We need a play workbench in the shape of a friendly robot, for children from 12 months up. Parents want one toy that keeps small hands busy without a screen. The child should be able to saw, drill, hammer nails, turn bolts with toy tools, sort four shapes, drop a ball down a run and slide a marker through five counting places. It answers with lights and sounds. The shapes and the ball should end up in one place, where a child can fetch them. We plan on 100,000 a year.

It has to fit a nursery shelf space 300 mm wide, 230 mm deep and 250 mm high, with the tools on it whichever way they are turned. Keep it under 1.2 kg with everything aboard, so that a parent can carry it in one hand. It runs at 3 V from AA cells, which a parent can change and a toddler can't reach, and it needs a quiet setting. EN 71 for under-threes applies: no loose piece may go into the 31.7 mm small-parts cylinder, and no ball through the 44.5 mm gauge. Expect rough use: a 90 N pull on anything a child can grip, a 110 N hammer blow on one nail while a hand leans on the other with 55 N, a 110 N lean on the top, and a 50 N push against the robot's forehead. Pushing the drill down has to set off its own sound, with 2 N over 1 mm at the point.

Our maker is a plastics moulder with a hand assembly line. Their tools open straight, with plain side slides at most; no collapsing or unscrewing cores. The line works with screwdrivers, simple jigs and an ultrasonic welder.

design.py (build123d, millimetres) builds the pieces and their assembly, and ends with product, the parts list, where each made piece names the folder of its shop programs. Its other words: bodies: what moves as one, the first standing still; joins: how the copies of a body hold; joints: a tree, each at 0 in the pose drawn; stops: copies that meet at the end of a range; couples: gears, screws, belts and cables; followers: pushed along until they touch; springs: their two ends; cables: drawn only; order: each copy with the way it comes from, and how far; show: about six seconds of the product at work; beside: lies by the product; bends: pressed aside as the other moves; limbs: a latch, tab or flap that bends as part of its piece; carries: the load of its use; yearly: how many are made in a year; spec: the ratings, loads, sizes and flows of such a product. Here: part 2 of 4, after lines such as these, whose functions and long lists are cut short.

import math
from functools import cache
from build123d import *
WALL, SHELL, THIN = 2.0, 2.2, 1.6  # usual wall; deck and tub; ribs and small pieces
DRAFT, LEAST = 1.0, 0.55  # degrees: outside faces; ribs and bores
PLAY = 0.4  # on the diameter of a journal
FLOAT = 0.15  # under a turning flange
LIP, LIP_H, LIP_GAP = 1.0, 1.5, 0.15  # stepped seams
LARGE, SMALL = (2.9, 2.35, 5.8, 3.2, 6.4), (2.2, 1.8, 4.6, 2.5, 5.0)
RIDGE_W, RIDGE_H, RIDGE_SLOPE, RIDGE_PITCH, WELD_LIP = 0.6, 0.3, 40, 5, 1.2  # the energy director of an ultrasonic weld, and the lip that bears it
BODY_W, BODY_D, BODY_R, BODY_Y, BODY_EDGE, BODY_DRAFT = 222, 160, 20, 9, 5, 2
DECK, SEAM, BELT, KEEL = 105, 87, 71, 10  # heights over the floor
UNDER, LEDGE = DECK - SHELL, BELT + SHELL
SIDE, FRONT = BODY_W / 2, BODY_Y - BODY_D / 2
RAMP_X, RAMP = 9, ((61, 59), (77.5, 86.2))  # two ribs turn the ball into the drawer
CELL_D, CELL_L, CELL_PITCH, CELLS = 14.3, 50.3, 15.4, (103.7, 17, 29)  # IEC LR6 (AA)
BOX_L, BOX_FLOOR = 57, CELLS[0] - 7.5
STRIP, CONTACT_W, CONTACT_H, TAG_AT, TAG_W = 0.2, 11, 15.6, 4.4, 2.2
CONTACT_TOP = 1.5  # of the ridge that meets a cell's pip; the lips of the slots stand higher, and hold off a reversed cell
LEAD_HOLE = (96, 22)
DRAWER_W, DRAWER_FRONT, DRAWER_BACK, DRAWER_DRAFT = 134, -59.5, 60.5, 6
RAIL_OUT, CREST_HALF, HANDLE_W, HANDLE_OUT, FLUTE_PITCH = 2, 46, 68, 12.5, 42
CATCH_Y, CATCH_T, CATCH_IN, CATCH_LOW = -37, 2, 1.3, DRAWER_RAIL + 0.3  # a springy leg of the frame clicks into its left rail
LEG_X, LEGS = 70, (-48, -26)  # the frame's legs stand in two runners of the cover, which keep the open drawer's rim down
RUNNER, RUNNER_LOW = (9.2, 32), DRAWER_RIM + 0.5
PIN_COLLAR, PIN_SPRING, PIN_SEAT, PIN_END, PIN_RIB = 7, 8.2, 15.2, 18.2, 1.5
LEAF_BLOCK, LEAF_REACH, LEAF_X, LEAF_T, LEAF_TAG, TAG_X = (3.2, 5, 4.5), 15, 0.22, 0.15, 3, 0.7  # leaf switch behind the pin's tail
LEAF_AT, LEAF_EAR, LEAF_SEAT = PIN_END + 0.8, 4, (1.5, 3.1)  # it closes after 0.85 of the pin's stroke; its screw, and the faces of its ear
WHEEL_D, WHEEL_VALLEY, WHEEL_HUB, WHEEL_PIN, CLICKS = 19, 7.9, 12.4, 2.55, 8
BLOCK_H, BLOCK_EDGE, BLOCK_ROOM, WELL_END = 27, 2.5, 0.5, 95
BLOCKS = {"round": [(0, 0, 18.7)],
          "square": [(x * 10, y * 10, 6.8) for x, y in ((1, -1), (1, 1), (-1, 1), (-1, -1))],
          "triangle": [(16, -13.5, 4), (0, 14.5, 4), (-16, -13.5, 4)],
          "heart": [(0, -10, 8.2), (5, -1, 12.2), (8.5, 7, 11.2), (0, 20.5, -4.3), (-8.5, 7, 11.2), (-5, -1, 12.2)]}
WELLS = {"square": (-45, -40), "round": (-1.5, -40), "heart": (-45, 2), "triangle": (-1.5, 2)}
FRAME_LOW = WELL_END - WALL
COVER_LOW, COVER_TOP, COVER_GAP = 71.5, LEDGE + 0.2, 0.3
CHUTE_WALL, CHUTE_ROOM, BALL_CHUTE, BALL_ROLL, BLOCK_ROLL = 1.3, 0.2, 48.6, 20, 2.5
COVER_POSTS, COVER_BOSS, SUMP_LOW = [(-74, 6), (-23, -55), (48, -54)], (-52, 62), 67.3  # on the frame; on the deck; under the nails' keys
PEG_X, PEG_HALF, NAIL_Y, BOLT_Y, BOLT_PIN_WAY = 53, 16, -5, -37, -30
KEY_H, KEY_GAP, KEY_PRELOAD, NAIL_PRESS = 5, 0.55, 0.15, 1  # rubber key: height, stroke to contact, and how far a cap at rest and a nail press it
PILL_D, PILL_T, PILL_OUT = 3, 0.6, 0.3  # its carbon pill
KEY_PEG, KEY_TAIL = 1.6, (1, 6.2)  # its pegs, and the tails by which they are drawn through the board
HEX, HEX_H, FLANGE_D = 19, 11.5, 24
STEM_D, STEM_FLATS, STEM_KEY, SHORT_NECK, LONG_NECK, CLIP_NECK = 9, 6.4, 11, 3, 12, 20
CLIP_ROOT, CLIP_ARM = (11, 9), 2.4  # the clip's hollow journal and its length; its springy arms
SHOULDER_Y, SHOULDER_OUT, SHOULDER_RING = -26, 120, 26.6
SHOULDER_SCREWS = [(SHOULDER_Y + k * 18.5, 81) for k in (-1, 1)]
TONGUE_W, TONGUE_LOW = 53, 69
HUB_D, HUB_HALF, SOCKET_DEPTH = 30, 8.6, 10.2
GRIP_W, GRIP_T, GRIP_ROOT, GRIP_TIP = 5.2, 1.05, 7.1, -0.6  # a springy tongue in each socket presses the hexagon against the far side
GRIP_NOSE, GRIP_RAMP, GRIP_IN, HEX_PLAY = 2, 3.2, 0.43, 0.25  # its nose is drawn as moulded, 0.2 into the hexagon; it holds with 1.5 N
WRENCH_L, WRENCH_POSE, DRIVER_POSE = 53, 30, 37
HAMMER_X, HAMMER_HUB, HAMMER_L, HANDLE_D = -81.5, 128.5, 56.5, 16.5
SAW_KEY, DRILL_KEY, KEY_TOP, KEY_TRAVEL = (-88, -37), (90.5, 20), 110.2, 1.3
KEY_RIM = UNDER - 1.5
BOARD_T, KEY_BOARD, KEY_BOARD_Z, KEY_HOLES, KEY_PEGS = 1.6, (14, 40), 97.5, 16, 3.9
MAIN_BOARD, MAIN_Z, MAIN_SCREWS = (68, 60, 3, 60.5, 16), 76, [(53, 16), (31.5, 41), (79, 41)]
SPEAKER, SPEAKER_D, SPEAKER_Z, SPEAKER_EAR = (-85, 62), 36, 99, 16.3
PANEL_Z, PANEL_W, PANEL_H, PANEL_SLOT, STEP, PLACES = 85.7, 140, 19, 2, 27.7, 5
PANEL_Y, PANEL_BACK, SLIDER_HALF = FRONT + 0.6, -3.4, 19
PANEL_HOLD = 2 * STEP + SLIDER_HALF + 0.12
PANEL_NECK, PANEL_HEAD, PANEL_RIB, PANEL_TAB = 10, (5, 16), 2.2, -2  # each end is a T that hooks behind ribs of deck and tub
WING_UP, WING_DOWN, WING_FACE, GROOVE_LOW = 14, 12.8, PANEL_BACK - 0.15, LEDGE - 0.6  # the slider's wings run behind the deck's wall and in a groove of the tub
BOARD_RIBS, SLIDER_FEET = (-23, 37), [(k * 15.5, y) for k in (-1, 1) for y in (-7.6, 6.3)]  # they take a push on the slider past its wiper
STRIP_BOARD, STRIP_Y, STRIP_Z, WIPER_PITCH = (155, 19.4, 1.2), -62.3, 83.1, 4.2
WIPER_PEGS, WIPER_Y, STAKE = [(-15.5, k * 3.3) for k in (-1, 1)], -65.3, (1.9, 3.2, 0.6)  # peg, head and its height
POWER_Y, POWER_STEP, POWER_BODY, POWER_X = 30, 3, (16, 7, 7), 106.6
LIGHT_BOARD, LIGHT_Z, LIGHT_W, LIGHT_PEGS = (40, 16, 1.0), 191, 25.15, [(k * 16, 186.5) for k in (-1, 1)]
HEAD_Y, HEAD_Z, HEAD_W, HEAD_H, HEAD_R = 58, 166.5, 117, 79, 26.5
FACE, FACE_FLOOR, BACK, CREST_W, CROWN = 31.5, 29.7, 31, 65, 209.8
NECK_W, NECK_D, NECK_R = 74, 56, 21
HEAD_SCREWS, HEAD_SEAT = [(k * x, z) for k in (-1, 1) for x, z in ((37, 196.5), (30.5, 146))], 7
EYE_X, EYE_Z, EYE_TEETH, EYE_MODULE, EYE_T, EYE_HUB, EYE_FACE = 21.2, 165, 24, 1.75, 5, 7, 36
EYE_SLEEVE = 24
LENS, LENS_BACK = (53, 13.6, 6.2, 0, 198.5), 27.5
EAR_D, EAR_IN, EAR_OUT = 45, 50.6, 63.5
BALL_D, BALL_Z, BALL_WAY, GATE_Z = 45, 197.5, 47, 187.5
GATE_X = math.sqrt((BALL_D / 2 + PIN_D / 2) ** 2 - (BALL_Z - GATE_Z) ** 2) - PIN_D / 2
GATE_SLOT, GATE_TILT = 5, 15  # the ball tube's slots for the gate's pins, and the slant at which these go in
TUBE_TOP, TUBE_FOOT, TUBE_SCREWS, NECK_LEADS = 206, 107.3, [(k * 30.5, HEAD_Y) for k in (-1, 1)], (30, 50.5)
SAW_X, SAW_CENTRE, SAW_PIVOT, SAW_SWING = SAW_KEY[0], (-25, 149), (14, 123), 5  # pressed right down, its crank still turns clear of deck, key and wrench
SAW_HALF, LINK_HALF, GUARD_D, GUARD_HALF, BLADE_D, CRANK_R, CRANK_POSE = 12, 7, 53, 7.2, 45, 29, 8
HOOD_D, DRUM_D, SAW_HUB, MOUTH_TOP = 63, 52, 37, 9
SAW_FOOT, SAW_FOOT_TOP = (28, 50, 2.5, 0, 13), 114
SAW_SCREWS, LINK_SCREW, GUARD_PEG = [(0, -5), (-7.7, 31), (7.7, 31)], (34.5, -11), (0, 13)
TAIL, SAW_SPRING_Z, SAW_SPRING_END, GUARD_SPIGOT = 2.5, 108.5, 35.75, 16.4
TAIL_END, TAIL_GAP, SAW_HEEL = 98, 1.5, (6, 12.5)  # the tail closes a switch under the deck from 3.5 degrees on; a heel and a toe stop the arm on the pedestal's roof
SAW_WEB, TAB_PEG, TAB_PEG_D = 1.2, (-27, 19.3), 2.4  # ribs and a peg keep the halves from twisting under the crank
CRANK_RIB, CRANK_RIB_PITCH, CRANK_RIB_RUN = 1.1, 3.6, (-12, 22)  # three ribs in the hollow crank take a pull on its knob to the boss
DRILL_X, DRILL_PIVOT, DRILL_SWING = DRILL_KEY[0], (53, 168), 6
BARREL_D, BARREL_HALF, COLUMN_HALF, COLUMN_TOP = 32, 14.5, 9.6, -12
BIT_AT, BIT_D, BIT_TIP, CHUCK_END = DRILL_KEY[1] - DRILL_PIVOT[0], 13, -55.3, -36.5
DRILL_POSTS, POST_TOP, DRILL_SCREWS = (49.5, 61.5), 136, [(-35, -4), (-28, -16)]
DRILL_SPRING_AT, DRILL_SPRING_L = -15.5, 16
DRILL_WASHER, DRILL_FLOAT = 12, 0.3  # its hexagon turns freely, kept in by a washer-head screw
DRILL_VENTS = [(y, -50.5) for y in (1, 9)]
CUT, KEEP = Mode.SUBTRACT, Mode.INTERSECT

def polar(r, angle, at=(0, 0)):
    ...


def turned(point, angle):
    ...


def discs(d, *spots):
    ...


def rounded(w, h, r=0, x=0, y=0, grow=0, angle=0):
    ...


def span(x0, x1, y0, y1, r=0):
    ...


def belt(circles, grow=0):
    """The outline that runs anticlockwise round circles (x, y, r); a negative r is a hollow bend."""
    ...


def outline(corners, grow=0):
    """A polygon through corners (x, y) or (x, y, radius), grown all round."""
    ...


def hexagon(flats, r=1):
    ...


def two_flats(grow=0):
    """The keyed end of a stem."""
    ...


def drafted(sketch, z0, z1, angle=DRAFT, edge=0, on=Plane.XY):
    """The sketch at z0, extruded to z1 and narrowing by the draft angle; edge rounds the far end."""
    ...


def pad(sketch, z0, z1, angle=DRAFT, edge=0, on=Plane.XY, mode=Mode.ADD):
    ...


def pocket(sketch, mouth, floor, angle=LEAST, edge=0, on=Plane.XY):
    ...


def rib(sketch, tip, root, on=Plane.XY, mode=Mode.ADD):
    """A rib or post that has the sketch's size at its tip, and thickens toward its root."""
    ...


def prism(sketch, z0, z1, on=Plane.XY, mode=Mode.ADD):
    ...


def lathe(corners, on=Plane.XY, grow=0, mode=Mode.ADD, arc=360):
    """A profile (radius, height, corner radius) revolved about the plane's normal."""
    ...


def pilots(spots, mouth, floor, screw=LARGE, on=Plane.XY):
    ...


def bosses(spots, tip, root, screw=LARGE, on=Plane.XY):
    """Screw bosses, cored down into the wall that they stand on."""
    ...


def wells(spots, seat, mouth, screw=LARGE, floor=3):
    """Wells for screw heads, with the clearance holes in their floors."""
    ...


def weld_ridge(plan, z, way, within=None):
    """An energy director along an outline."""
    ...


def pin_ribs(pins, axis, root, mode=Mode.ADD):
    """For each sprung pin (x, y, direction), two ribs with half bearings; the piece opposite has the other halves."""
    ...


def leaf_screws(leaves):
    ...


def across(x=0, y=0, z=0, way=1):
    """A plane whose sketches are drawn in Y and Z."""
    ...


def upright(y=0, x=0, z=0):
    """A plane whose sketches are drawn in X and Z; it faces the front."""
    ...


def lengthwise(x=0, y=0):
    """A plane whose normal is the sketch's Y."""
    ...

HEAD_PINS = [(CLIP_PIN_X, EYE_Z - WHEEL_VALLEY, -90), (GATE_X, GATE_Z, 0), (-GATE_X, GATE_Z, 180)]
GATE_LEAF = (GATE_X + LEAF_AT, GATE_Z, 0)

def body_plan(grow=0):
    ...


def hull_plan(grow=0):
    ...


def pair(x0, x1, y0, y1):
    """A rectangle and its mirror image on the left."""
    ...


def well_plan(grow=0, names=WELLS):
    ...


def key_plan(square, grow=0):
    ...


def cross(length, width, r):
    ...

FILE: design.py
@cache
def make_shoulder_plate():
    """Drawn in Y and Z of the product, with Z along X."""
    half, low, top = TONGUE_W / 2 - 1.5, TONGUE_LOW + 1.5, DECK + SHELL
    base = [(SHOULDER_Y - half, low, 9.5), (SHOULDER_Y + half, low, 9.5), (SHOULDER_Y + half, top, 4), (SHOULDER_Y - half, top, 4)]
    boss = lambda grow=0: rounded(46, 33, 8.5, SHOULDER_Y, SEAM + 2, grow)
    with BuildPart() as plate:
        pad(outline(base), SIDE, SIDE + 2, 2)  # its rim steps in at a seam line
        pad(outline(base, -0.4), SIDE + 2, SIDE + 4.5, 2, 1.1)
        pad(boss(), SIDE + 4.5, SHOULDER_OUT, 4, 1.8)
        pad(outline(base), SIDE, SIDE - 15, LEAST)
        deck_edge = [(SIDE, 60), (SIDE, SEAM), (SIDE - 0.55, DECK + 0.05, BODY_EDGE), (SIDE - 20, DECK + 0.25), (SIDE - 20, 60)]
        prism(outline(deck_edge), -10, 70, Plane((0, 0, 0), (0, 0, 1), (-1, 0, 0)), CUT)
        pocket(outline(base, -1.75), SIDE - 15, SIDE + 2.5)
        pocket(boss(-WALL), SIDE + 2.5, SHOULDER_OUT - WALL, 4)
        rib(discs(STEM_D + 3.8, (SHOULDER_Y, SEAM)), SIDE + 0.1, SHOULDER_OUT - 1)
        bosses(SHOULDER_SCREWS, SIDE, SHOULDER_OUT - WALL + 0.2)
        pocket(discs(STEM_D + PLAY, (SHOULDER_Y, SEAM)), SHOULDER_OUT, SIDE)
        pocket(discs(SHOULDER_RING, (SHOULDER_Y, SEAM)) - discs(SHOULDER_RING - 2.2, (SHOULDER_Y, SEAM)), SHOULDER_OUT, SHOULDER_OUT - 0.5, 15)
    return plate.part


# ---------------------------------------------------------------- head: drawn in X and Z of the product, Z toward the face
FOREHEAD = [(30.5, 191.5, 3.5), (22, CROWN - 9.1, 8.5), (-11, CROWN - 14.3, 14), (-21, 190, 3.5)]  # depth, height and radius of the crest's bends
NAPE = (112, 60, 11, 0, HEAD_Z)  # the squarer back of the head
COLLAR = [(0, 190), (27.7, 190), (27.3, CROWN - 1.2, 2.5), (0, CROWN - 0.1)]  # round the ball's mouth


def crest(side, grow=0):
    """The raised band that runs from the forehead over the crown."""
    bends = [(side * w, z, r) for w, z, r in (FOREHEAD[:2] if side > 0 else FOREHEAD[:1:-1])]
    with BuildPart() as band:
        prism(belt([*bends, (-6, CROWN - 3.35, 3.5), (-6, 191.1, 3.5)], grow), -40, 40, Plane((0, 0, 0), (0, 0, side), (-side, 0, 0)))
        pad(span(-CREST_W / 2 - grow, CREST_W / 2 + grow, 170, 220), 0, side * 40, mode=KEEP)
        if not grow:
            flanks = band.faces().filter_by(lambda f: abs(f.normal_at().X) > 0.9)
            fillet(flanks.edges().filter_by(lambda e: abs(e.center().Z) > 0.1), 1.8)
    return band.part


def neck(side, grow=0, top=140):
    with BuildPart() as column:
        pad(span(-NECK_W / 2 - grow, NECK_W / 2 + grow, DECK - min(grow, 0), top), 0, side * (NECK_D / 2 + grow), LEAST)
        fillet(column.edges().group_by(Axis.Z)[-1 if side > 0 else 0].filter_by(Axis.Y), NECK_R + grow)
    return column.part


def head_half(side):
    skull = lambda grow=0: rounded(HEAD_W, HEAD_H, HEAD_R, 0, HEAD_Z, grow)
    depth, edge, ceiling = (FACE, 12, FACE_FLOOR - WALL) if side > 0 else (1 - BACK, 21, WALL + 1 - BACK)
    with BuildPart() as half:
        pad(skull(), 0, depth, 2, edge)
        if side > 0:
            pocket(rounded(94, 58, 19, 0, HEAD_Z - 0.5), FACE + 0.2, FACE_FLOOR, 30)
        else:
            pad(rounded(*NAPE), 0, -BACK, DRAFT, 5)
            with BuildPart():
                lathe(COLLAR, lengthwise())
                prism(span(-40, 40, 180, 220), 0, 40, mode=CUT)
        add(crest(side))
        add(neck(side))
        with BuildPart():
            add(neck(side, 1, DECK + 6))
        with BuildPart(mode=CUT):  # the room, less all that stands in it
            pad(skull(-WALL), 0, ceiling, 2, edge - 2.6)
            add(crest(side, -WALL))
            add(neck(side, -WALL))
            if side < 0:
                pad(rounded(*NAPE, -WALL), 0, WALL - BACK, DRAFT, 3)
                lathe(COLLAR, lengthwise(), -WALL)
            pin_ribs(HEAD_PINS, 0, depth + side * 4, CUT)
            for k in (-1, 1):
                rib(span(k * (EAR_IN - 1.6), k * (EAR_IN - 0.3), EYE_Z - 14, EYE_Z + 14), side * 0.05, depth, mode=CUT)
                rib(span(k * (EAR_IN - 1), k * HEAD_W / 2, EYE_Z - 0.8, EYE_Z + 0.8), side * (EAR_D / 2 + 0.4), depth, mode=CUT)
                rib(Sketch([span(k * (EAR_IN + 1.8), k * HEAD_W / 2, z - 0.6, z + 0.6).face() for z in (EYE_Z - 10, EYE_Z + 10)]), side * 17, depth, mode=CUT)
            if side > 0:
                rib(discs(LARGE[2], *HEAD_SCREWS), HEAD_SEAT, depth, mode=CUT)
                rib(discs(SMALL[2], *leaf_screws([GATE_LEAF])), LEAF_REACH + LEAF_SEAT[1], depth, mode=CUT)
            else:
                webs = [span(k * (GATE_X + PIN_SEAT + 0.1), k * (GATE_X + PIN_SEAT + 1.4), GATE_Z + 3, GATE_Z + 6).face() for k in (-1, 1)]
                rib(discs(LARGE[4] + 2.8, *HEAD_SCREWS), 0, depth, mode=CUT)
                rib(Sketch(webs), -0.5, depth, mode=CUT)
        pad(discs(BALL_WAY), 200, 220, 0, on=lengthwise(), mode=CUT)
        pad(discs(BALL_WAY + 2.6) + span(-33.8, 33.8, -10.5, 10.5, 1.5), DECK - 1, DECK + WALL + 0.5, 0, on=lengthwise(), mode=CUT)
        for k in (-1, 1):
            prism(discs(EAR_D + 0.4, (0, EYE_Z)), EAR_IN, HEAD_W, Plane((0, 0, 0), (0, 0, -k), (k, 0, 0)), CUT)
        prism(discs(STEM_D + 4.2, (0, EYE_Z)), EAR_IN - 3, EAR_IN, Plane((0, 0, 0), (0, 0, 1), (-1, 0, 0)), CUT)
    return half.part


def mouth_plan(grow=0):
    return outline([(-7.2, 149, 1.5), (-6.4, 141, 6), (6.4, 141, 6), (7.2, 149, 1.5)], grow)


@cache
def make_head_front():
    eyes, ceiling = [(k * EYE_X, EYE_Z) for k in (-1, 1)], FACE_FLOOR - WALL
    with BuildPart() as front:
        add(head_half(1))
        pilots(HEAD_SCREWS, HEAD_SEAT, ceiling - 1)
        pad(discs(EYE_HUB + 3.6, *eyes), ceiling, EYE_SLEEVE)
        pocket(discs(EYE_HUB + PLAY, *eyes), FACE_FLOOR, EYE_SLEEVE)
        pad(discs(4.4, *LIGHT_PEGS), ceiling, LIGHT_W + LIGHT_BOARD[2], 0)
        pad(discs(1.75, *LIGHT_PEGS), ceiling, LIGHT_W - 1, 0)  # the ball tube keeps the light board on these pegs
        pocket(rounded(*LENS, 0.1), ceiling - 2, FACE + 4)
        prism(mouth_plan(0.1), ceiling, FACE_FLOOR, mode=CUT)
        pilots(leaf_screws([GATE_LEAF]), LEAF_REACH + LEAF_SEAT[1], ceiling - 1, SMALL)
    return front.part


@cache
def make_head_back():
    with BuildPart() as back:
        add(head_half(-1))
        pad(discs(LARGE[4] + 2.8, *HEAD_SCREWS), 0, HEAD_SEAT + 1.5, LEAST)
        pocket(discs(LARGE[2] + 0.2, *HEAD_SCREWS), HEAD_SEAT + 1.5, HEAD_SEAT, 2)
        wells(HEAD_SCREWS, HEAD_SEAT - WALL, -BACK)
    return back.part


@cache
def make_lens():
    with BuildPart() as lens:
        add(crest(1))
        pad(rounded(*LENS, -0.02), LENS_BACK, FACE + 4, LEAST, mode=KEEP)
        with BuildPart():  # two ears that are welded to the inside of the head
            add(crest(1, -WALL - RIDGE_H))
            pad(rounded(LENS[0] + 4.5, 5, 1.5, 0, LENS[4] - 0.5), LENS_BACK, FACE + 4, DRAFT, mode=KEEP)
        for seat in lens.faces().filter_by(lambda f: abs(f.center().X) > LENS[0] / 2 and f.normal_at().Z > 0.8):
            pad(rounded(RIDGE_W, 3), 0, RIDGE_H, RIDGE_SLOPE, on=Plane(seat.center(), (1, 0, 0), seat.normal_at()))
        with BuildPart(mode=CUT):
            add(crest(1, -THIN))
            pad(rounded(*LENS, -1.4), LENS_BACK, FACE + 4, DRAFT, mode=KEEP)
    return lens.part


@cache
def make_mouth():
    with BuildPart() as mouth:
        pad(mouth_plan(1.5), -1.2, 0, 0)
        pad(mouth_plan(), 0, WALL + RIDGE_H, DRAFT, 0.3)
        weld_ridge(lambda grow: mouth_plan(0.9 + grow), 0, 1)
    return mouth.part


def gear_plan(teeth, module, backlash=0.2):
    """Involute teeth, 20 degrees, with short round tips for small fingers."""
    pitch = teeth * module / 2
    base = pitch * math.cos(math.radians(20))
    involute = lambda r: math.tan(math.acos(base / r)) - math.acos(base / r)
    half = lambda r: math.degrees((math.pi * module - 2 * backlash) / (4 * pitch) + involute(pitch) - involute(r))
    flank = [base + 0.02, pitch - 0.2 * module, pitch + 0.55 * module]
    with BuildSketch() as sketch:
        with BuildLine():
            for k in range(teeth):
                at, step = 360 * k / teeth, 360 / teeth
                ThreePointArc(*[polar(r, at - half(r)) for r in flank])
                ThreePointArc(polar(flank[2], at - half(flank[2])), polar(pitch + 0.88 * module, at), polar(flank[2], at + half(flank[2])))
                ThreePointArc(*[polar(r, at + half(r)) for r in flank[::-1]])
                ThreePointArc(polar(flank[0], at + half(flank[0])), polar(pitch - 0.95 * module, at + step / 2), polar(flank[0], at + step - half(flank[0])))
        make_face()
    return sketch.sketch


@cache
def make_eye_gear():
    end = EYE_SLEEVE - FACE_FLOOR - 0.6
    with BuildPart() as gear:
        pad(gear_plan(EYE_TEETH, EYE_MODULE), 0, EYE_T, LEAST)
        pocket(discs(EYE_FACE + 0.2), EYE_T, EYE_T - 1.2, 2)
        pocket(discs(EYE_FACE - 1) - discs(EYE_HUB + 4), 0, EYE_T - 3, 2)
        pad(discs(EYE_HUB), 0, end, LEAST)
        pilots([(0, 0)], end, EYE_T - 2.4)
    return gear.part


@cache
def make_eye_face():
    with BuildPart() as face:
        pad(discs(EYE_FACE), 0, 1.7, 2, 0.5)
        weld_ridge(lambda grow: discs(EYE_FACE - 2 * WALL + 2 * grow), 0, -1)
    return face.part


def ear(pierced):
    top = EAR_OUT - EAR_IN
    with BuildPart() as cup:
        pad(discs(EAR_D + 3) - Sketch([rounded(3, 2.2, 0, k * (EAR_D / 2 + 1.7)).face() for k in (-1, 1)]), 0, 1.5, 0)
        pad(discs(EAR_D), 1.5, top - 4.5)
        pad(discs(EAR_D - 2.6), top - 4.5, top, 20, 0.8)
        with BuildPart():  # a ring of teeth
            pad(discs(EAR_D - 0.25), top - 4.5, top - 1, 20, 0.6)
            pad(Sketch([rounded(6, 3.2, 0, *polar(EAR_D / 2, 30 * k), angle=30 * k).face() for k in range(12)]), top - 4.5, top, -5, mode=CUT)
        pocket(discs(EAR_D - 4.4), 0, top - WALL, 8, 1)
        if pierced:  # the clip's bearing
            end = top + FLOAT + 0.3 - CLIP_NECK
            rib(discs(STEM_D + 3.6), end, top - 1)
            rib(discs(CLIP_ROOT[0] + 3.6), top - CLIP_ROOT[1] - WALL, top - 1)
            pocket(discs(STEM_D + PLAY + 0.3), top, end)
            pocket(discs(CLIP_ROOT[0] + PLAY + 0.1), top, top - CLIP_ROOT[1] - 0.3)
    return cup.part


@cache
def make_right_ear():
    return ear(False)


@cache
def make_left_ear():
    return ear(True)


def clip_pilot(reach=0):
    return drafted(discs(LARGE[1] + 0.02 * reach), CLIP_NECK + STEM_KEY + reach, CLIP_ROOT[1] + 2, LEAST, on=across())


def clip_core(reach=0):
    """The hollow of the clip's journal, drawn out between its arms."""
    return drafted(discs(CLIP_ROOT[0] - 4.8), CLIP_ROOT[1] - 1, -12 - reach, -LEAST, on=across())


@cache
def make_hammer_clip():
    """About the middle of its flange's back, with the stem along X. Two long arms spring over the handle, and a saddle between them seats it."""
    at, half, (root, root_l) = HAMMER_X + EAR_OUT + FLOAT, 11.3, CLIP_ROOT
    throat = HANDLE_D / 2 - 0.3
    entry = outline([(at, -throat), (at, throat), (at - 5, throat), (at - 14, throat + 2), (at - 14, -throat - 2), (at - 5, -throat)])
    slits = Sketch([span(at + 0.5, -2.9, k * (half - CLIP_ARM), k * (half - CLIP_ARM - 2.4), 1).face() for k in (-1, 1)])
    jaws = outline([(at - 13, -half, 3.5), (-1, -half), (-1, half), (at - 13, half, 3.5)]) - discs(HANDLE_D + 0.2, (at, 0)) - entry - slits
    with BuildPart() as clip:
        for side in (-1, 1):
            pad(jaws, 0, side * 5)
            pad(Sketch([rounded(3.4, 1.6, 0, at + x, k * (half - 0.3)).face() for x in (-5, -0.5, 4) for k in (-1, 1)]), 0, side * 4.2, 2)
        lathe([(0, -3.2), (14, -2.8, 1.5), (14, -0.25), (root / 2, 0), (root / 2, root_l - 0.5), (STEM_D / 2, root_l), (STEM_D / 2, CLIP_NECK), (0, CLIP_NECK)], across())
        prism(two_flats(-0.03), CLIP_NECK, CLIP_NECK + STEM_KEY, across())
        add(clip_pilot() + clip_core(), mode=CUT)
    return clip.part


@cache
def make_ball_tube():
    """Leads the ball through the neck, and draws the head down onto the deck."""
    screws = [(x, y - HEAD_Y) for x, y in TUBE_SCREWS]
    with BuildPart() as tube:
        rib(discs(BALL_WAY + 2.6), TUBE_TOP, TUBE_FOOT)
        pad(rounded(NECK_W, NECK_D, NECK_R, grow=-WALL - 0.5), TUBE_FOOT, TUBE_FOOT + WALL)
        pad(discs(LARGE[2] + 0.2, *screws), TUBE_FOOT, TUBE_FOOT + 8, LEAST)
        pad(span(screws[0][0], screws[1][0], -1, 1), TUBE_FOOT, TUBE_FOOT + 7.5, LEAST)
        pad(discs(LARGE[2] + 0.2, *screws), TUBE_FOOT, DECK + 0.05, LEAST)
        pilots(screws, DECK, TUBE_FOOT + 6.6)
        rib(discs(BALL_WAY), TUBE_TOP, TUBE_FOOT, mode=CUT)
        x, y = NECK_LEADS[0], NECK_LEADS[1] - HEAD_Y
        prism(belt([(x, y, 2.2), (x + 8, y, 1.5)]), TUBE_FOOT, TUBE_FOOT + WALL, mode=CUT)
        # Slots for the gate's pins, too narrow for a child's finger
        rib(rounded(2 * BALL_WAY, GATE_SLOT), GATE_Z - 3.2, TUBE_TOP, mode=CUT)
    return tube.part


# ---------------------------------------------------------------- saw: the arm is drawn in Y and Z, with Z along X
SAW_HINGE = (SAW_PIVOT[0] - SAW_CENTRE[0], SAW_PIVOT[1] - SAW_CENTRE[1])
CRANK_IN, CRANK_SEAT = -SAW_FOOT[0] / 2 - 0.6, SAW_HALF + FLOAT - LONG_NECK - STEM_KEY  # the crank passes outside the pedestal


def saw_hood(side, grow=0):
    """A narrow ridge over the blade, on a wider drum."""
    pad(discs(HOOD_D + 2 * grow, (2, 0)), 0, side * (8.8 + grow), 2, 7.2 + grow)
    pad(discs(DRUM_D + 2 * grow, (0.5, 0)), 0, side * (SAW_HALF - 0.8 + grow), 2, 4.5 + grow)


def saw_half(side):
    (u, v), hub = SAW_HINGE, lambda grow: discs(SAW_HUB + 2 * grow)
    link = lambda grow: belt([(u, v, 8), (26, 3, 9), (20, -17, 5)], grow)
    sole = SAW_FOOT_TOP - SAW_PIVOT[1]
    heel = [(SAW_HEEL[0] - 2, sole + 0.7), (SAW_HEEL[0], sole), (SAW_HEEL[1] + 2, sole, 1.8), (5, 4)]
    toe = [(*turned((-c[0], c[1]), -SAW_SWING), *c[2:]) for c in heel[::-1]]
    foot = lambda grow: Pos(u, v) * outline(heel + toe, grow)
    with BuildPart() as half:
        saw_hood(side)
        pad(outline([(-18, 14), (-18, 22.5), (-31.5, 24, 1.5), (-33.5, 17, 1.5)]), 0, side * 5.8, 2, 1)  # the thumb tab
        pad(link(0), 0, side * LINK_HALF, DRAFT, 1.2)
        pad(foot(0), 0, side * (LINK_HALF - 0.3))
        pad(hub(0), 0, side * SAW_HALF, 2, 2.5)
        with BuildPart():  # the bead along the mouth
            saw_hood(side, 0.6)
            pad(span(-40, -12, MOUTH_TOP - 1, MOUTH_TOP + 2.6), 0, side * 14, mode=KEEP)
        pad(span(u - TAIL, u + TAIL, TAIL_END - SAW_CENTRE[1], v), 0, side * 3.6, LEAST)  # the tail in front of spring and switch
        with BuildPart(mode=CUT):
            saw_hood(side, -1.8)
            pad(link(-THIN) + foot(-WALL), 0, side * (LINK_HALF - THIN))
            pad(outline([(-17, 15.5), (-17, 20.8), (-30.2, 22.2), (-31.4, 18.1)]), 0, side * 4.2, 2)
            rib(discs(7, SAW_HINGE) + discs(SMALL[4] + 2.6 if side < 0 else SMALL[2], LINK_SCREW), 0, side * LINK_HALF, mode=CUT)
            rib(span(u - 1.3, u + 1.3, v - 8, v), 0, side * LINK_HALF, mode=CUT)  # ties the tail to the pivot's boss
            for k in (-1, 1):  # and the heel and toe
                rib(belt([(u, v, SAW_WEB / 2), (u + k * 8, v - 8, SAW_WEB / 2)]), 0, side * LINK_HALF, mode=CUT)
            for ends in (((23, -19.5), (30.2, 3.5)), (SAW_HINGE, LINK_SCREW), (SAW_HINGE, (26, -11)), ((26, -11), (42.5, -11)), (LINK_SCREW, (30.2, 3.5))):
                rib(belt([(*end, SAW_WEB / 2) for end in ends]), 0, side * SAW_HALF, mode=CUT)
            rib(discs(TAB_PEG_D + 2.6, TAB_PEG) if side < 0 else rounded(TAB_PEG_D + 0.4, 7, 0, *TAB_PEG), 0, side * LINK_HALF, mode=CUT)
        mouth = outline([(0, 0), (0, MOUTH_TOP), (-45, MOUTH_TOP), (-45, -45), (27, -45), (19.5, -24)])
        pocket(mouth - hub(0.1), side * (SAW_HALF + 0.5), 0, LEAST)
        bore = STEM_D + PLAY if side > 0 else WHEEL_HUB + PLAY
        pad(discs(GUARD_SPIGOT), side * (SAW_HALF - 1), side * (GUARD_HALF - 1.7), LEAST)  # it carries the guard
        pad(Rot(Z=45) * cross(GUARD_SPIGOT + 5, 1.3, 0.3), side * (SAW_HALF - 1), side * (GUARD_HALF + 0.1))
        pad(discs(3, GUARD_PEG), side * (SAW_HALF - 1), side * (GUARD_HALF - 1.6))
        if side < 0:
            pad(discs(25.4) - discs(22.4) + discs(bore + 3), -SAW_HALF, CRANK_IN + 0.2, 3)  # a collar for the crank
            wells([LINK_SCREW], -4.5, -LINK_HALF, SMALL, 4.5)
            pocket(discs(SMALL[2] + 0.2, LINK_SCREW), 0, -2.5, 2)
            pocket(discs(TAB_PEG_D + 0.2, TAB_PEG), 0, -4.2)
        else:
            pad(discs(SMALL[2], LINK_SCREW) + discs(TAB_PEG_D, TAB_PEG), 0, -2.5, LEAST)
            pilots([LINK_SCREW], -2.5, LINK_HALF - 1.2, SMALL)
        pocket(discs(bore + 0.1), -side * CRANK_IN, 0)
        pocket(discs(3.35, SAW_HINGE), side * LINK_HALF, 0)
    return half.part


@cache
def make_saw_left():
    return saw_half(-1)


@cache
def make_saw_right():
    return saw_half(1)


@cache
def make_saw_guard():
    with BuildPart() as guard:
        pad(discs(GUARD_D), 0, GUARD_HALF, 2, 6.5)
        pocket(discs(GUARD_D - 3), 0, GUARD_HALF - 1.5, 2, 5)
        prism(discs(GUARD_SPIGOT + 0.2) + discs(3.5, GUARD_PEG), 0, GUARD_HALF, mode=CUT)
    return guard.part


@cache
def make_saw_blade():
    teeth, r = 14, BLADE_D / 2
    corners = [(*polar(radius, 360 * (k + share) / teeth), 0.6) for k in range(teeth) for radius, share in ((r - 3.2, 0), (r, 0.12), (r - 0.6, 0.55))]
    with BuildPart() as blade:
        for side in (-1, 1):
            pad(outline(corners), 0, side * 1.8, 2)
        prism(two_flats(0.1), -2, 2, mode=CUT)
        prism(discs(STEM_D + 0.2), SAW_HALF - LONG_NECK, 2, mode=CUT)
    return blade.part


@cache
def make_saw_crank():
    knob = (0, CRANK_R)
    with BuildPart() as crank:
        pad(discs(26), CRANK_IN, CRANK_IN - 10, 3, 5.5)
        pad(belt([(0, 0, 11), (*knob, 7.4)]), CRANK_IN, CRANK_IN - 7, 3, 3)
        pad(discs(16, knob), CRANK_IN, CRANK_IN - 20, 2, 6.5)
        with BuildPart(mode=CUT):
            pad(discs(26 - 2 * THIN), CRANK_IN, CRANK_IN - 10 + THIN, 3, 4)
            pad(belt([(0, 0, 11), (*knob, 7.4)], -THIN), CRANK_IN, CRANK_IN - 7 + THIN, 3, 1.5)
            pad(discs(16 - 2 * THIN, knob), CRANK_IN, CRANK_IN - 20 + THIN, 2, 5)
            for k in (-1, 0, 1):
                rib(belt([(k * CRANK_RIB_PITCH, y, CRANK_RIB / 2) for y in CRANK_RIB_RUN]), CRANK_IN, CRANK_IN - 10, mode=CUT)
        rib(discs(WHEEL_HUB - 0.2), -1.8, CRANK_IN - 9)
        pocket(two_flats(0.1), -1.8, CRANK_SEAT)
        wells([(0, 0)], CRANK_SEAT - WALL, CRANK_IN - 10)
    return crank.part


def pedestal_holes(side, reach=12):
    return drafted(discs(2.95, SAW_PIVOT), side * (LINK_HALF - 0.2), side * reach, 0, on=across())


@cache
def make_saw_pedestal():
    """Drawn in Y and Z of the product, about the saw's middle plane."""
    (y, z), ceiling = SAW_PIVOT, SAW_FOOT_TOP - WALL
    slot_end = y + TAIL + (z - ceiling) * math.tan(math.radians(SAW_SWING)) + PLAY
    with BuildPart() as pedestal:
        pad(rounded(*SAW_FOOT), DECK, SAW_FOOT_TOP, 2, 2)
        pocket(rounded(*SAW_FOOT, -WALL), DECK, ceiling, 2)
        for side in (-1, 1):
            with BuildPart():
                prism(belt([(y, z, 9), (y - 13, ceiling + 1.4, 1), (y + 14, ceiling + 1.4, 1)]), 0, side * 13, across())
                pad(span(side * (LINK_HALF + 0.15), side * 11.4, -20, 40), ceiling, z + 10, LEAST, mode=KEEP)
            pad(span(side * 10, side * 12.6, y - 6, y + 6), SAW_FOOT_TOP - 1, SAW_FOOT_TOP + 5, 12)
            rib(span(side * 3.9, side * 5.1, y - 13, SAW_SPRING_END + 0.5), DECK, ceiling + 0.3)  # the spring's channel
            for at, tip in ((y - 2, DECK + LIP_H), (SAW_SCREWS[-1][1], DECK)):
                rib(span(side * 4.5, side * 12.5, at - SAW_WEB / 2, at + SAW_WEB / 2), tip, ceiling + 0.3)
        rib(rounded(25, SAW_WEB, 0, 0, y - 13) + span(-SAW_WEB / 2, SAW_WEB / 2, SAW_SCREWS[0][1] - 5.5, y - 13), DECK, ceiling + 0.3)
        bosses(SAW_SCREWS, DECK, ceiling + 0.3)
        prism(span(-3.85, 3.85, y - TAIL - PLAY, slot_end), ceiling, SAW_FOOT_TOP, mode=CUT)
        with BuildPart(mode=CUT):  # the seam line round the foot
            pad(span(-0.6, 0.6, -20, 50), SAW_FOOT_TOP + 0.1, DECK, LEAST)
            pad(rounded(*SAW_FOOT, -0.3), DECK, SAW_FOOT_TOP - 0.3, 2, 1.7, mode=CUT)
        add(pedestal_holes(1) + pedestal_holes(-1), mode=CUT)
    return pedestal.part

# ---------------------------------------------------------------- drill: drawn in Y and Z, with Z along X
COLUMN = [(-11.5, -58), (23, -58), (15, COLUMN_TOP), (-11.5, COLUMN_TOP)]
COLUMN_ROOF, COLUMN_BOSSES = COLUMN_TOP - 2.4, [(y - DRILL_PIVOT[0], 0) for y in DRILL_POSTS]
DRILL_SOLE, DRILL_SOCKET = DECK - DRILL_PIVOT[1], BARREL_HALF + FLOAT - LONG_NECK - STEM_KEY


def drill_half(side):
    beam = lambda grow: outline([(2, 15.8, 5.5), (-42, 5, 9), (-44, -24, 6), (-24, -26.5, 6), (2, -12, 5.5)], grow)
    motor = [(0, CHUCK_END - 0.5), (11.2, CHUCK_END, 2.5), (11.4, -29), (12.5, -28.6, 0.8), (13.5, -13, 20), (12, -1, 7), (0, 3)]
    nose = lambda grow: outline([(-40, 2), (-49.5, -2, 7), (-48, -17, 3), (-49, -25, 1.5), (-40, -25)], grow)
    trigger = lambda grow: outline([(-34, 4), (-42, 16.5, 2), (-49, 13, 2), (-43, 0)], grow)
    front = [turned(p, -DRILL_SWING) for p in ((COLUMN[0][0], -30), (COLUMN[0][0], -5))]
    with BuildPart() as half:
        with BuildPart():
            lathe(motor, lengthwise(BIT_AT))
            prism(span(-60, 0, -60, 20), 0, side * 20, mode=KEEP)
        pad(beam(0), 0, side * 12.6, 2, 5)
        pad(discs(BARREL_D), 0, side * BARREL_HALF, 2, 2.5)
        pad(belt([(-31, -11, 10), (-6, -2, 11)]), side * 11.5, side * 14.1, 20)  # the side panel
        pad(nose(0), 0, side * 6.5, 2, 1.2)
        pad(outline([(-42, 1.8), (-50.1, -1.5, 6), (-49.6, -10.5, 1.5), (-42, -10.5)]), 0, side * 6.9, 2, 1.2)  # the step in the nose
        pad(trigger(0), 0, side * 5, 2, 1.2)
        if side < 0:
            pad(discs(FLANGE_D), -BARREL_HALF, -BARREL_HALF - 1.8, 15, 0.8)
        with BuildPart(mode=CUT):  # the room, less all that stands in it
            lathe(motor, lengthwise(BIT_AT), -WALL)
            pad(beam(-WALL), 0, side * 10.8, 2, 3)
            pad(discs(BARREL_D - 2 * WALL), 0, side * (BARREL_HALF - WALL), 2)
            pad(nose(-THIN), 0, side * 4.8, 2)
            pad(trigger(-THIN), 0, side * 3.3, 2)
            rib(span(BIT_AT - 13, BIT_AT + 13, CHUCK_END + 4.6, CHUCK_END + 6) + span(BIT_AT - 13, BIT_AT + 11, -24.4, -23), 0, side * 14, mode=CUT)
            seat = COLUMN_TOP + DRILL_SPRING_L + 0.03
            rib(span(DRILL_SPRING_AT - 4.5, DRILL_SPRING_AT + 4.5, seat, seat + 1.5), 0, side * 14, mode=CUT)
            rib(discs(LARGE[2] if side > 0 else LARGE[4] + 2.8, *DRILL_SCREWS), 0, side * 14, mode=CUT)
            if side < 0:
                rib(discs(DRILL_WASHER + 4.4), DRILL_SOCKET + 2, -BARREL_HALF, mode=CUT)
                rib(discs(STEM_D + 4), -3, -BARREL_HALF, mode=CUT)
        pocket(outline([*front, (0, COLUMN_TOP + 2), (5, COLUMN_TOP), (25, COLUMN_TOP), (25, -30)]), 0, side * (COLUMN_HALF + 0.35))
        pad(discs(BIT_D + PLAY), CHUCK_END - 1, -22, 0, on=lengthwise(BIT_AT), mode=CUT)
        if side > 0:
            pad(discs(LARGE[2], *DRILL_SCREWS), 0, -1.5, LEAST)
            pilots(DRILL_SCREWS, -1.5, 9.5)
            pocket(discs(STEM_D + PLAY), BARREL_HALF, 0)
        else:
            pocket(discs(LARGE[2] + 0.2, *DRILL_SCREWS), 0, -1.5, 2)
            wells(DRILL_SCREWS, -3.5, -15)
            pocket(discs(STEM_D + 0.2), -3, DRILL_SOCKET)
            rib(discs(DRILL_WASHER + 0.6), DRILL_SOCKET + DRILL_FLOAT, -BARREL_HALF - 2, mode=CUT)
    return half.part


@cache
def make_drill_left():
    return drill_half(-1)


@cache
def make_drill_right():
    return drill_half(1)


def column_room():
    """The hollow of the drill's column, which opens downward."""
    with BuildPart() as room:
        rib(span(-14.8, 22.8, -12.9, 12.9, 1), DRILL_SOLE + 5, DRILL_SOLE, lengthwise())
        with BuildPart():
            prism(discs(34, (4, DRILL_SOLE + 5)), -14, 14)
            pad(span(-20, 30, -11, 11), DRILL_SOLE + 4, DRILL_SOLE + 30, DRAFT, on=lengthwise(), mode=KEEP)
        with BuildPart():
            prism(outline([(-9.6, -59), (21, -59), (13.3, COLUMN_ROOF), (-9, COLUMN_ROOF)]), -10, 10)
            pad(span(-20, 30, -7.9, 7.9), -59, COLUMN_TOP, LEAST, on=lengthwise(), mode=KEEP)
    return room.part


@cache
def make_drill_column():
    eye = BARREL_HALF - WALL - 0.2
    with BuildPart() as column:
        for side in (-1, 1):
            pad(outline([(-17, DRILL_SOLE - 3), (25, DRILL_SOLE - 3), (24.3, DRILL_SOLE + 7, 2), (-16.3, DRILL_SOLE + 7, 2)]), 0, side * 15, DRAFT, 1.4)
            pad(discs(38, (4, DRILL_SOLE + 5)), 0, side * 13, DRAFT, 3)
            pad(outline(COLUMN), 0, side * COLUMN_HALF, LEAST, 1.8)
            pad(span(DRILL_SPRING_AT - 4, -10, COLUMN_TOP - WALL, COLUMN_TOP), 0, side * 4.2, LEAST)  # the spring's shelf
            pad(outline([(-5, 0), (-6.8, COLUMN_TOP - 1), (6.8, COLUMN_TOP - 1), (5, 0)]), 0, side * 1.6)
            pad(discs(STEM_D + 4.4), 0, eye if side > 0 else -2.8, LEAST)
        prism(span(-30, 40, DRILL_SOLE - 20, DRILL_SOLE), -20, 20, mode=CUT)
        pad(discs(4.8), COLUMN_TOP - 0.5, COLUMN_TOP + 3, 10, on=lengthwise(DRILL_SPRING_AT))
        pocket(discs(STEM_D + PLAY + 0.2), eye, -2.8)
        add(column_room(), mode=CUT)
        bosses(COLUMN_BOSSES, POST_TOP - DRILL_PIVOT[1], COLUMN_ROOF, on=lengthwise())
        for side in (-1, 1):
            pocket(Sketch([rounded(20, 5, 2.4, 4 - 0.08 * (v + 36), v, angle=10).face() for v in (-25, -34)]), side * COLUMN_HALF, side * (COLUMN_HALF - 0.9), 35)
            vents = [outline([(y + dy, z + dz) for dy, dz in ((-1, -4.5), (4.5, -4.5), (2.5, 4.5), (-3, 4.5))]).face() for y, z in DRILL_VENTS]
            pocket(Sketch(vents), side * 13, side * 12.3, 10)
    return column.part


def bit_room(reach=0):
    return drafted(discs(BIT_D - 3.6 + 0.02 * reach), -21 + reach, BIT_TIP + WALL, LEAST, on=lengthwise())


@cache
def make_drill_bit():
    """Drawn with its axis along Y, at the heights of the drill's arm."""
    r, lead, collar = BIT_D / 2, 7, CHUCK_END + 2.3
    with BuildPart() as bit:
        lathe([(0, BIT_TIP - 0.1), (r, BIT_TIP, 1), (r, collar), (r + 2, collar + 0.1), (r + 2, collar + 1.9), (r, collar + 2), (r, -21), (0, -21)], lengthwise())
        for side in (-1, 1):  # half turns of the flute, sloping opposite ways on the two halves
            with BuildPart(mode=CUT):
                turns = [rounded(18, 1.1, 0, 0, BIT_TIP + 4 + (k + (side < 0)) * lead / 2, angle=side * math.degrees(math.atan2(lead / 2, BIT_D))).face() for k in range(4)]
                pad(Sketch(turns), 0, side * r, -2)
                pad(discs(BIT_D - 1), BIT_TIP, CHUCK_END + 2, 0, on=lengthwise(), mode=CUT)
        add(bit_room(), mode=CUT)
    return bit.part


# ---------------------------------------------------------------- keys, slider, switch and speaker
def key(square):
    rim, half = KEY_RIM, 11 if square else 10
    with BuildPart() as cap:
        pad(key_plan(square), rim, KEY_TOP, DRAFT, 1.6)
        pad(rounded(7, 2 * half + 3.6, 1), rim, UNDER)
        pocket(key_plan(square, -THIN), rim, KEY_TOP - THIN)
        pad(Sketch([rounded(4, 1.4, 0, 0, k * (half - 0.6)).face() for k in (-1, 1)]), rim, KEY_BOARD_Z + KEY_TRAVEL)
        rib(cross(4.4, 1.2, 0.2), KEY_BOARD_Z + KEY_H - KEY_PRELOAD, KEY_TOP - 1)
        if square:  # prisms that spread the lamp's light
            pad(Sketch([rounded(1.4, 16, 0, 2.6 * k).face() for k in (-3, -2, 2, 3)]), KEY_TOP - THIN, KEY_TOP - THIN - 0.5, 30)
            pad(Sketch([rounded(7, 1.4, 0, 0, 2.6 * k).face() for k in (-3, -2, 2, 3)]), KEY_TOP - THIN, KEY_TOP - THIN - 0.5, 30)
    return cap.part


@cache
def make_saw_key():
    return key(True)


@cache
def make_drill_key():
    return key(False)


@cache
def make_rubber_key():
    """Moulded over its carbon pill; its pegs swell behind the board's holes."""
    button, (tail, reach) = KEY_GAP + PILL_OUT, KEY_TAIL
    with BuildPart() as dome:
        lathe([(0, button), (1.95, button), (2, 2.3), (2.95, 0.8), (2.95, 0), (5, 0), (5, 1.1), (3.5, 1.1), (2.45, 2.9), (2.2, KEY_H), (0, KEY_H)])
        prism(discs(PILL_D), KEY_GAP, KEY_GAP + PILL_T, mode=CUT)
        for k in (-1, 1):
            lathe([(0, 0), (KEY_PEG / 2, 0), (KEY_PEG / 2, -BOARD_T - 0.5), (tail / 2, -BOARD_T - 1.4), (tail / 2, -reach), (0, -reach)], Plane((k * KEY_PEGS, 0, 0)))
    return dome.part


@cache
def make_carbon_pill():
    """Bought."""
    with BuildPart() as pill:
        prism(discs(PILL_D), KEY_GAP, KEY_GAP + PILL_T)
    return pill.part


@cache
def make_number_panel():
    star = outline([(*polar(3.9 if k % 2 else 8, 90 + 36 * k), 0.5) for k in range(10)])
    heart = belt([(0.36 * x, 0.36 * y - 0.5, 0.36 * r) for x, y, r in [(0, -16, 2), (10, 7, 12), (0, 19, -2), (-10, 7, 12)]])
    marks = [discs(13.5), heart, outline([(-9, -6.5, 1.2), (9, -6.5, 1.2), (0, 8.5, 1.2)]), rounded(13.5, 13.5, 2), Pos(0, -0.6) * star]
    with BuildPart() as panel:
        pad(rounded(PANEL_W, PANEL_H, 8), PANEL_BACK, 0)
        head = PANEL_HOLD + PANEL_RIB + 0.15
        pad(rounded(2 * head + 1, PANEL_NECK) + pair(head, head + PANEL_HEAD[0], -PANEL_HEAD[1] / 2, PANEL_HEAD[1] / 2), PANEL_BACK, PANEL_TAB)
        pocket(rounded(PANEL_W, PANEL_H, 8, grow=-1.3), 0, -0.25, 0)
        pocket(Sketch([(Pos((k - 2) * STEP) * mark).face() for k, mark in enumerate(marks)]), -0.25, -0.75, 0)
    return panel.part


@cache
def make_slider(staked=True):
    """Drawn facing the front, about the panel's face; its two pegs are melted over the wiper."""
    inner, back = PANEL_H / 2 + 0.25, PANEL_Y - WIPER_Y
    with BuildPart() as slider:
        pad(hexagon(21, 3.5), 0.3, 2.8, 5, 0.8)
        with BuildPart():  # the strap round the panel
            pad(rounded(13.6, 2 * inner + 2.9), back, 2.2)
            pocket(rounded(16, 2 * inner + 0.1), back, 0.3)
        prism(discs(14.5) - outline([(-3.6, 8), (0, 2.4, 0.6), (3.6, 8)]), 0, 3, mode=CUT)
        for k in (-1, 1):  # the wings behind the panel
            pad(span(-SLIDER_HALF, SLIDER_HALF, k * (inner + 0.1), k * (inner + 1.4)), back, -2.9, 0)
            pad(span(k * 12.2, k * SLIDER_HALF, -inner - 1, inner + 1), back, WING_FACE, 0)
        pad(span(-SLIDER_HALF, SLIDER_HALF, inner + 1, WING_UP), back, -2.3, 0)
        pad(span(-SLIDER_HALF, SLIDER_HALF, -inner - 1, -WING_DOWN), back, WING_FACE, 0)
        pad(Sketch([rounded(3, 1.3, 0, *foot).face() for foot in SLIDER_FEET]), back, PANEL_Y - STRIP_Y + 0.3, LEAST)
        peg, head, high = STAKE
        prism(discs(peg, *WIPER_PEGS), back, back - STRIP - (0 if staked else high * (head / peg) ** 2))
        if staked:
            prism(discs(head, *WIPER_PEGS), back - STRIP, back - STRIP - high)
    return slider.part


@cache
def make_power_cap():
    """Drawn with Z along X, from the flange's back."""
    with BuildPart() as cap:
        pad(rounded(15 + 4 * POWER_STEP + 1, 10, 2), 0, 1.5, 0)
        pad(rounded(15, 7, 3.4), 1.5, 7.2, 2, 1.2)
        pad(Sketch([rounded(1.2, 4, 0.5, 3 * k).face() for k in (-1, 0, 1)]), 7.2, 7.7, 10)
        pocket(rounded(3.25, 3.25) + rounded(2.4, 3.4, 1.1, -4.1) + rounded(2.4, 3.4, 1.1, 4.1), 0, 5.4)
    return cap.part


@cache
def make_speaker_clamp():
    ears = [(k * SPEAKER_EAR, k * SPEAKER_EAR) for k in (-1, 1)]
    with BuildPart() as clamp:
        pad(belt([(*ears[0], 3.4), (0, 0, 17), (*ears[1], 3.4), (0, 0, 17)]), 0, -WALL)
        prism(discs(27) + discs(SMALL[3], *ears), -3, 0, mode=CUT)
    return clamp.part


def leaning_chutes(grow=0):
    """The ball's chute widens forward, as it rolls off the ramp; the round block's backward, where the drawer's wall pushes it."""
    ball = ((0, HEAD_Y), BALL_CHUTE / 2, UNDER - 0.2, -BALL_ROLL)
    block = (WELLS["round"], BLOCKS["round"][0][2] + BLOCK_ROOM + CHUTE_ROOM, FRAME_LOW - 0.1, BLOCK_ROLL)
    with BuildPart() as chutes:
        for (x, y), r, top, roll in (ball, block):
            for z, spread, lean in ((COVER_LOW, (top - COVER_LOW) * math.tan(math.radians(LEAST + 0.1)), roll), (top, 0, math.copysign(0.5, roll))):
                with BuildSketch(Plane.XY.offset(z)):
                    add(belt([(x, y, r + spread), (x, y + lean, r + spread)], grow))
            loft(ruled=True)
    return chutes.part


@cache
def make_board_cover():
    """Shuts all boards, switches and wires off from the drawer's bay and from the wells."""
    plate, board = hull_plan(-SHELL - COVER_GAP), MAIN_Z - BOARD_T
    runners = lambda grow=0: Sketch([rounded(*RUNNER, 2, k * LEG_X, CATCH_Y, grow).face() for k in (-1, 1)])
    sump = lambda grow=0: rounded(2 * PEG_HALF + 9, 2 * KEY_PEGS + 7, 2.5, PEG_X, NAIL_Y, grow)
    plumb = ("square", "heart", "triangle")
    with BuildPart() as cover:
        rib(well_plan(CHUTE_ROOM + CHUTE_WALL, plumb), FRAME_LOW - 0.1, COVER_TOP)
        with BuildPart():
            add(leaning_chutes(CHUTE_WALL))
            prism(body_plan(), COVER_LOW - 1, COVER_TOP, mode=CUT)
        pad(plate, COVER_TOP, COVER_LOW)
        pad(discs(LARGE[2] + 0.4, *MAIN_SCREWS, COVER_BOSS), COVER_TOP, board)
        for plan, low in ((runners, RUNNER_LOW), (sump, SUMP_LOW)):
            pad(plan(), COVER_LOW, low, LEAST, 1)
            pocket(plan(-THIN), COVER_TOP, low + THIN)
        x = CATCH_IN - DRAWER_W / 2 - RAIL_OUT  # the window that stops the catch just past its stroke
        prism(span(x + 0.4, x - CATCH_T - CATCH_IN - 0.3, CATCH_Y - 6.3, CATCH_Y + 6.3), RUNNER_LOW, RUNNER_LOW + THIN, mode=CUT)
        rib(well_plan(CHUTE_ROOM, plumb), FRAME_LOW - 0.1, COVER_LOW, mode=CUT)
        add(leaning_chutes(), mode=CUT)
        rib(span(-RAMP_X - 2, RAMP_X + 2, HEAD_Y, HEAD_Y + 40), RAMP[1][1] + 0.8, COVER_LOW, mode=CUT)
        x, y = WELLS["round"]
        prism(span(x - 9, x + 9, FRONT, y) + span(LEAD_HOLE[0] - 1.5, SIDE, LEAD_HOLE[1] - 2.5, LEAD_HOLE[1] + 2.5), COVER_LOW, COVER_TOP, mode=CUT)
        prism(discs(LARGE[3], *MAIN_SCREWS, *COVER_POSTS, COVER_BOSS), COVER_LOW, board, mode=CUT)
    return cover.part


# ---------------------------------------------------------------- loose pieces: welded from halves
def seam_lip(plan, wall):
    """A lip along one side and a rebate along the other, so that two halves from one mould fit."""
    pad((plan(LIP - wall - 0.05) - plan(-wall)) & span(1, 40, -40, 40), 0, -WELD_LIP, DRAFT)
    pocket(plan(LIP - wall + 0.05) & span(-40, 0, -40, 40), 0, WELD_LIP, 0)
    weld_ridge(lambda grow: plan(LIP / 2 - wall + grow), -WELD_LIP, -1, span(1.5, 40, -40, 40))


@cache
def make_ball_half():
    with BuildPart() as half:
        Sphere(BALL_D / 2, arc_size1=0, align=(Align.CENTER, Align.CENTER, Align.MIN))
        Sphere(BALL_D / 2 - WALL, mode=CUT)
        seam_lip(lambda grow: discs(BALL_D + 2 * grow), WALL)
    return half.part


def block_half(name):
    plan = lambda grow: belt(BLOCKS[name], grow)
    with BuildPart() as half:
        pad(plan(0), 0, BLOCK_H / 2, DRAFT, BLOCK_EDGE)
        pocket(plan(-WALL), 0, BLOCK_H / 2 - 2.4, 1.5)
        pocket(plan(-3.3), BLOCK_H / 2, BLOCK_H / 2 - 0.7, 10)
        seam_lip(plan, WALL)
    return half.part


@cache
def make_round_half():
    return block_half("round")


@cache
def make_square_half():
    return block_half("square")


@cache
def make_triangle_half():
    return block_half("triangle")


@cache
def make_heart_half():
    return block_half("heart")


def hub_room(side, socket):
    """In a tool's room: the hub is hollow in the back half, and solid round the socket."""
    if socket:
        rib(discs(HUB_D), 0, side * HUB_HALF, mode=CUT)
    else:
        pad(discs(HUB_D - 2 * THIN), 0, side * (HUB_HALF - THIN), DRAFT, 2)


def tool_hub(half, side, socket, peg, turn=0):
    """The socket half reaches into the other with the socket's floor, and with a peg at the working end; the other has the energy directors."""
    if socket:
        floor = side * (HUB_HALF - SOCKET_DEPTH)
        flats = Sketch([rounded(4, 6.5, 0, *polar(HEX / 2 + 3.4, 30 + turn + 60 * k), angle=30 + turn + 60 * k).face() for k in range(6)])
        pad(discs(HUB_D - 2 * THIN - 0.2), 0, floor - side * THIN)
        pocket(flats & discs(HUB_D - 2 * THIN), floor - side * THIN, side * (HUB_HALF - 2.6))  # coring
        pocket(Rot(Z=turn) * hexagon(HEX + HEX_PLAY), side * HUB_HALF, floor)
        pad(Rot(Z=turn) * hexagon(HEX + 1.45, 1.6), side * HUB_HALF, side * (HUB_HALF - 0.6), 45, mode=CUT)
        root, tip, face = side * GRIP_ROOT, side * GRIP_TIP, (HEX + HEX_PLAY) / 2  # the tongue, in a window that opens to the back
        pocket(Rot(Z=turn + 90) * span(face - 1.6, face + 2.6, -GRIP_W / 2 - 1.1, GRIP_W / 2 + 1.1), floor - side * THIN, root)
        with BuildPart() as tongue:
            rib(span(face + 0.05, face + 0.05 + GRIP_T, -GRIP_W / 2, GRIP_W / 2), tip, root + side * 0.2)
            prism(outline([(face + 0.15, tip + side * GRIP_RAMP), (face + 0.15, tip), (HEX / 2 - GRIP_IN, tip)]), -GRIP_NOSE / 2, GRIP_NOSE / 2, upright())
        add(Rot(Z=turn + 90) * tongue.part)
        pad(discs(2, peg[:2]), 0, -side * 2.5)
    else:  # a row of short ridges along the middle of the wall, but not round its corners
        rim = half.faces().filter_by(lambda f: abs(f.center().Z) < 0.01 and side * f.normal_at().Z < -0.99).sort_by(SortBy.AREA)[-1].outer_wire()
        line = rim.offset_2d(-THIN / 2)
        count = int(line.length / RIDGE_PITCH)
        chords = [(line @ (k / count), line @ ((k + 0.8) / count)) for k in range(count)]
        chords = [((a + b) / 2, b - a) for a, b in chords if (b - a).length > 0.99 * 0.8 * line.length / count]
        pad(Sketch([rounded(way.length, RIDGE_W, 0, at.X, at.Y, angle=math.degrees(math.atan2(way.Y, way.X))).face() for at, way in chords]), 0, -side * RIDGE_H, RIDGE_SLOPE)
    rib(discs(4.3, peg[:2]), 0, side * peg[2])
    if not socket:
        pocket(discs(2.2, peg[:2]), 0, side * (peg[2] - 1))


def wrench_half(side):
    jaw, tips = Pos(WRENCH_L) * Rot(Z=-21), [(15.5, -10.5, 1.9), (15.5, 10.5, 1.9)]
    slot = lambda grow: outline([(25, -HEX / 2 - 0.4), (25, HEX / 2 + 0.4), (-1, HEX / 2 + 0.4, 3), (-7, 0, 4), (-1, -HEX / 2 - 0.4, 3)], grow)
    with BuildPart() as half:
        pad(discs(HUB_D), 0, side * HUB_HALF, 2, 2.8)
        pad(outline([(8, -8), (WRENCH_L - 10, -5.5), (WRENCH_L - 10, 5.5), (8, 8)]), 0, side * 5.5, 2, 3.2)
        pad(jaw * belt([(0, 0, 18.2), *tips]), 0, side * 6.2, 2, 1.2)
        pocket(jaw * slot(0), side * 6.2, 0, DRAFT)
        with BuildPart(mode=CUT):
            pad(outline([(8, -6.4), (WRENCH_L - 12, -3.9), (WRENCH_L - 12, 3.9), (8, 6.4)]), 0, side * 3.9, 2, 1.7)
            pad(jaw * ((belt([(0, 0, 18.2), *tips], -THIN) & span(-20, 9.5, -20, 20)) - slot(THIN)), 0, side * 4.6)
            hub_room(side, side > 0)
        tool_hub(half, side, side > 0, (WRENCH_L - 22, 0, 4.4))
    return half.part


def driver_half(side):
    bulb = [(0, 28), (5.2, 28), (10.4, 35, 5), (10, 41, 4), (3.4, 48.5), (0, 48.5)]
    fin = [(-9.6, 37.5), (9.6, 37.5), (11.4, 45, 5), (5.5, 57, 1), (-5.5, 57, 1), (-11.4, 45, 5)]
    with BuildPart() as half:
        lathe(bulb, across())
        pad(Rot(Z=-90) * outline(fin), 0, side * 1.8, 2)
        with BuildPart():
            prism(outline(fin), -3, 3, Plane((0, 0, 0), (0, 0, 1), (0, 1, 0)))
            pad(span(35, 60, -1.9, 1.9), 0, side * 12, mode=KEEP)
        prism(span(0, 70, -20, 20), 0, -side * 20, mode=CUT)
        pad(discs(HUB_D), 0, side * HUB_HALF, 2, 2.8)
        pad(span(5, 22, -8.5, 8.5, 4), 0, side * 7.4, 2, 3.4)
        pad(span(12, 38, -6.6, 6.6), 0, side * 6.4, 2, 5)
        with BuildPart(mode=CUT):
            lathe(bulb, across(), -THIN)
            pad(span(8, 37, -5, 5), 0, side * 4.8, 2, 3.5)
            hub_room(side, side < 0)
        tool_hub(half, side, side < 0, (38, 0, 9.3), DRIVER_POSE - WRENCH_POSE)
    return half.part


def hammer_half(side):
    r, rest = HANDLE_D / 2, EYE_Z + 5.1 - HAMMER_HUB
    face = [(10.9, 9.5, 6), (13.6, 13.5, 3), (13.6, 20.8, 2.5), (2, 21.8), (0, 21.8)]
    head = [(c[0], -c[1], *c[2:]) for c in face[::-1]] + face
    handle = [(0, 4), (r, 4), (r, rest), (r + 1.2, rest + 0.4), (r + 1.2, HAMMER_L - 2), (0, HAMMER_L - 2)]
    grip = lambda grow: belt([(0, 0, HUB_D / 2 - 0.4), (27, 0, 7.6)], grow)
    with BuildPart() as half:
        lathe(head, lengthwise(HAMMER_L))
        lathe(handle, across())
        prism(span(-20, 80, -30, 30), 0, -side * 20, mode=CUT)
        pad(grip(0), 0, side * 7.9, 2, 6.8)
        pad(discs(HUB_D), 0, side * HUB_HALF, 2, 2.8)
        with BuildPart(mode=CUT):
            lathe(head, lengthwise(HAMMER_L), -THIN)
            pad(discs(HANDLE_D - 2 * THIN), 8, HAMMER_L, 0, on=across())
            pad(grip(-THIN), 0, side * 6.3, 2, 5.2)
            hub_room(side, side > 0)
        if side > 0:  # flats lead this half in between the clip's barbs, which close behind the other
            pocket(span(rest - 10.4, rest, r - 0.4, r + 2) + span(rest - 10.4, rest, 0.4 - r, -r - 2), 3.5, 0, 1.5)
        tool_hub(half, side, side > 0, (HAMMER_L, 0, 10))
    return half.part


@cache
def make_wrench_socket():
    return wrench_half(1)


@cache
def make_wrench_back():
    return wrench_half(-1)


@cache
def make_driver_socket():
    return driver_half(-1)


@cache
def make_driver_back():
    return driver_half(1)


@cache
def make_hammer_socket():
    return hammer_half(1)


@cache
def make_hammer_back():
    return hammer_half(-1)


# ---------------------------------------------------------------- stamped contacts, springs and boards
BEND_R = 1
CONTACT_AXIS = CELLS[0] - BOX_FLOOR
CONTACT_FINGER = [(CONTACT_AXIS + 2.7, 0), (CONTACT_AXIS + 1.9, 0), (CONTACT_AXIS, CONTACT_TOP + 0.1), (CONTACT_AXIS - 1.9, 0)]  # underside of the ridge, which also centres a cell spring
TAG_LINE = [(0, 0), (-2.1, 0), (-4.1, 2)]  # the solder tag, bent over behind the floor of the battery box
TAG = math.dist(*TAG_LINE[:2]) + math.dist(*TAG_LINE[1:]) - 0.15
WIPER_ROOT = -13.5
WIPER_FINGER = [(WIPER_ROOT, 0), (WIPER_ROOT + 1, 0), (0, STRIP_Y - WIPER_Y - 0.14), (2, 1.9)]
DETENT_FINGER = [(WIPER_ROOT, 0), (WIPER_ROOT + 1, 0), (-2.2, 1.9), (0, STRIP_Y - WIPER_Y + 0.55), (2, 2)]
FINGER_W, WIPER_W, FINGER_GAP = 2.4, 2.2, 0.8
WIPER_BASE = (-18.5, WIPER_ROOT, WIPER_PITCH + WIPER_W / 2)


def finger(line, width, at):
    """A bent finger of strip, from the line of its underside."""
    points = [Vector(*p) for p in line]
    ups = [Vector(-(b - a).Y, (b - a).X).normalized() * math.copysign(1, (b - a).X) for a, b in zip(points, points[1:])]
    under, over = [], []
    for k, (p, a, b) in enumerate(zip(points, ups[:1] + ups, ups + ups[-1:])):
        q = p + (a + b) * (STRIP / (1 + a.dot(b)))
        rising = 0 < k < len(ups) and (points[k + 1] - p).dot(a) > 0
        radii = ((BEND_R + STRIP,), (BEND_R,))[::1 if rising else -1] if 0 < k < len(ups) else ((), ())
        under.append((p.X, p.Y, *radii[0]))
        over.append((q.X, q.Y, *radii[1]))
    prism(outline(under + over[::-1]), -width / 2, width / 2, upright(at))
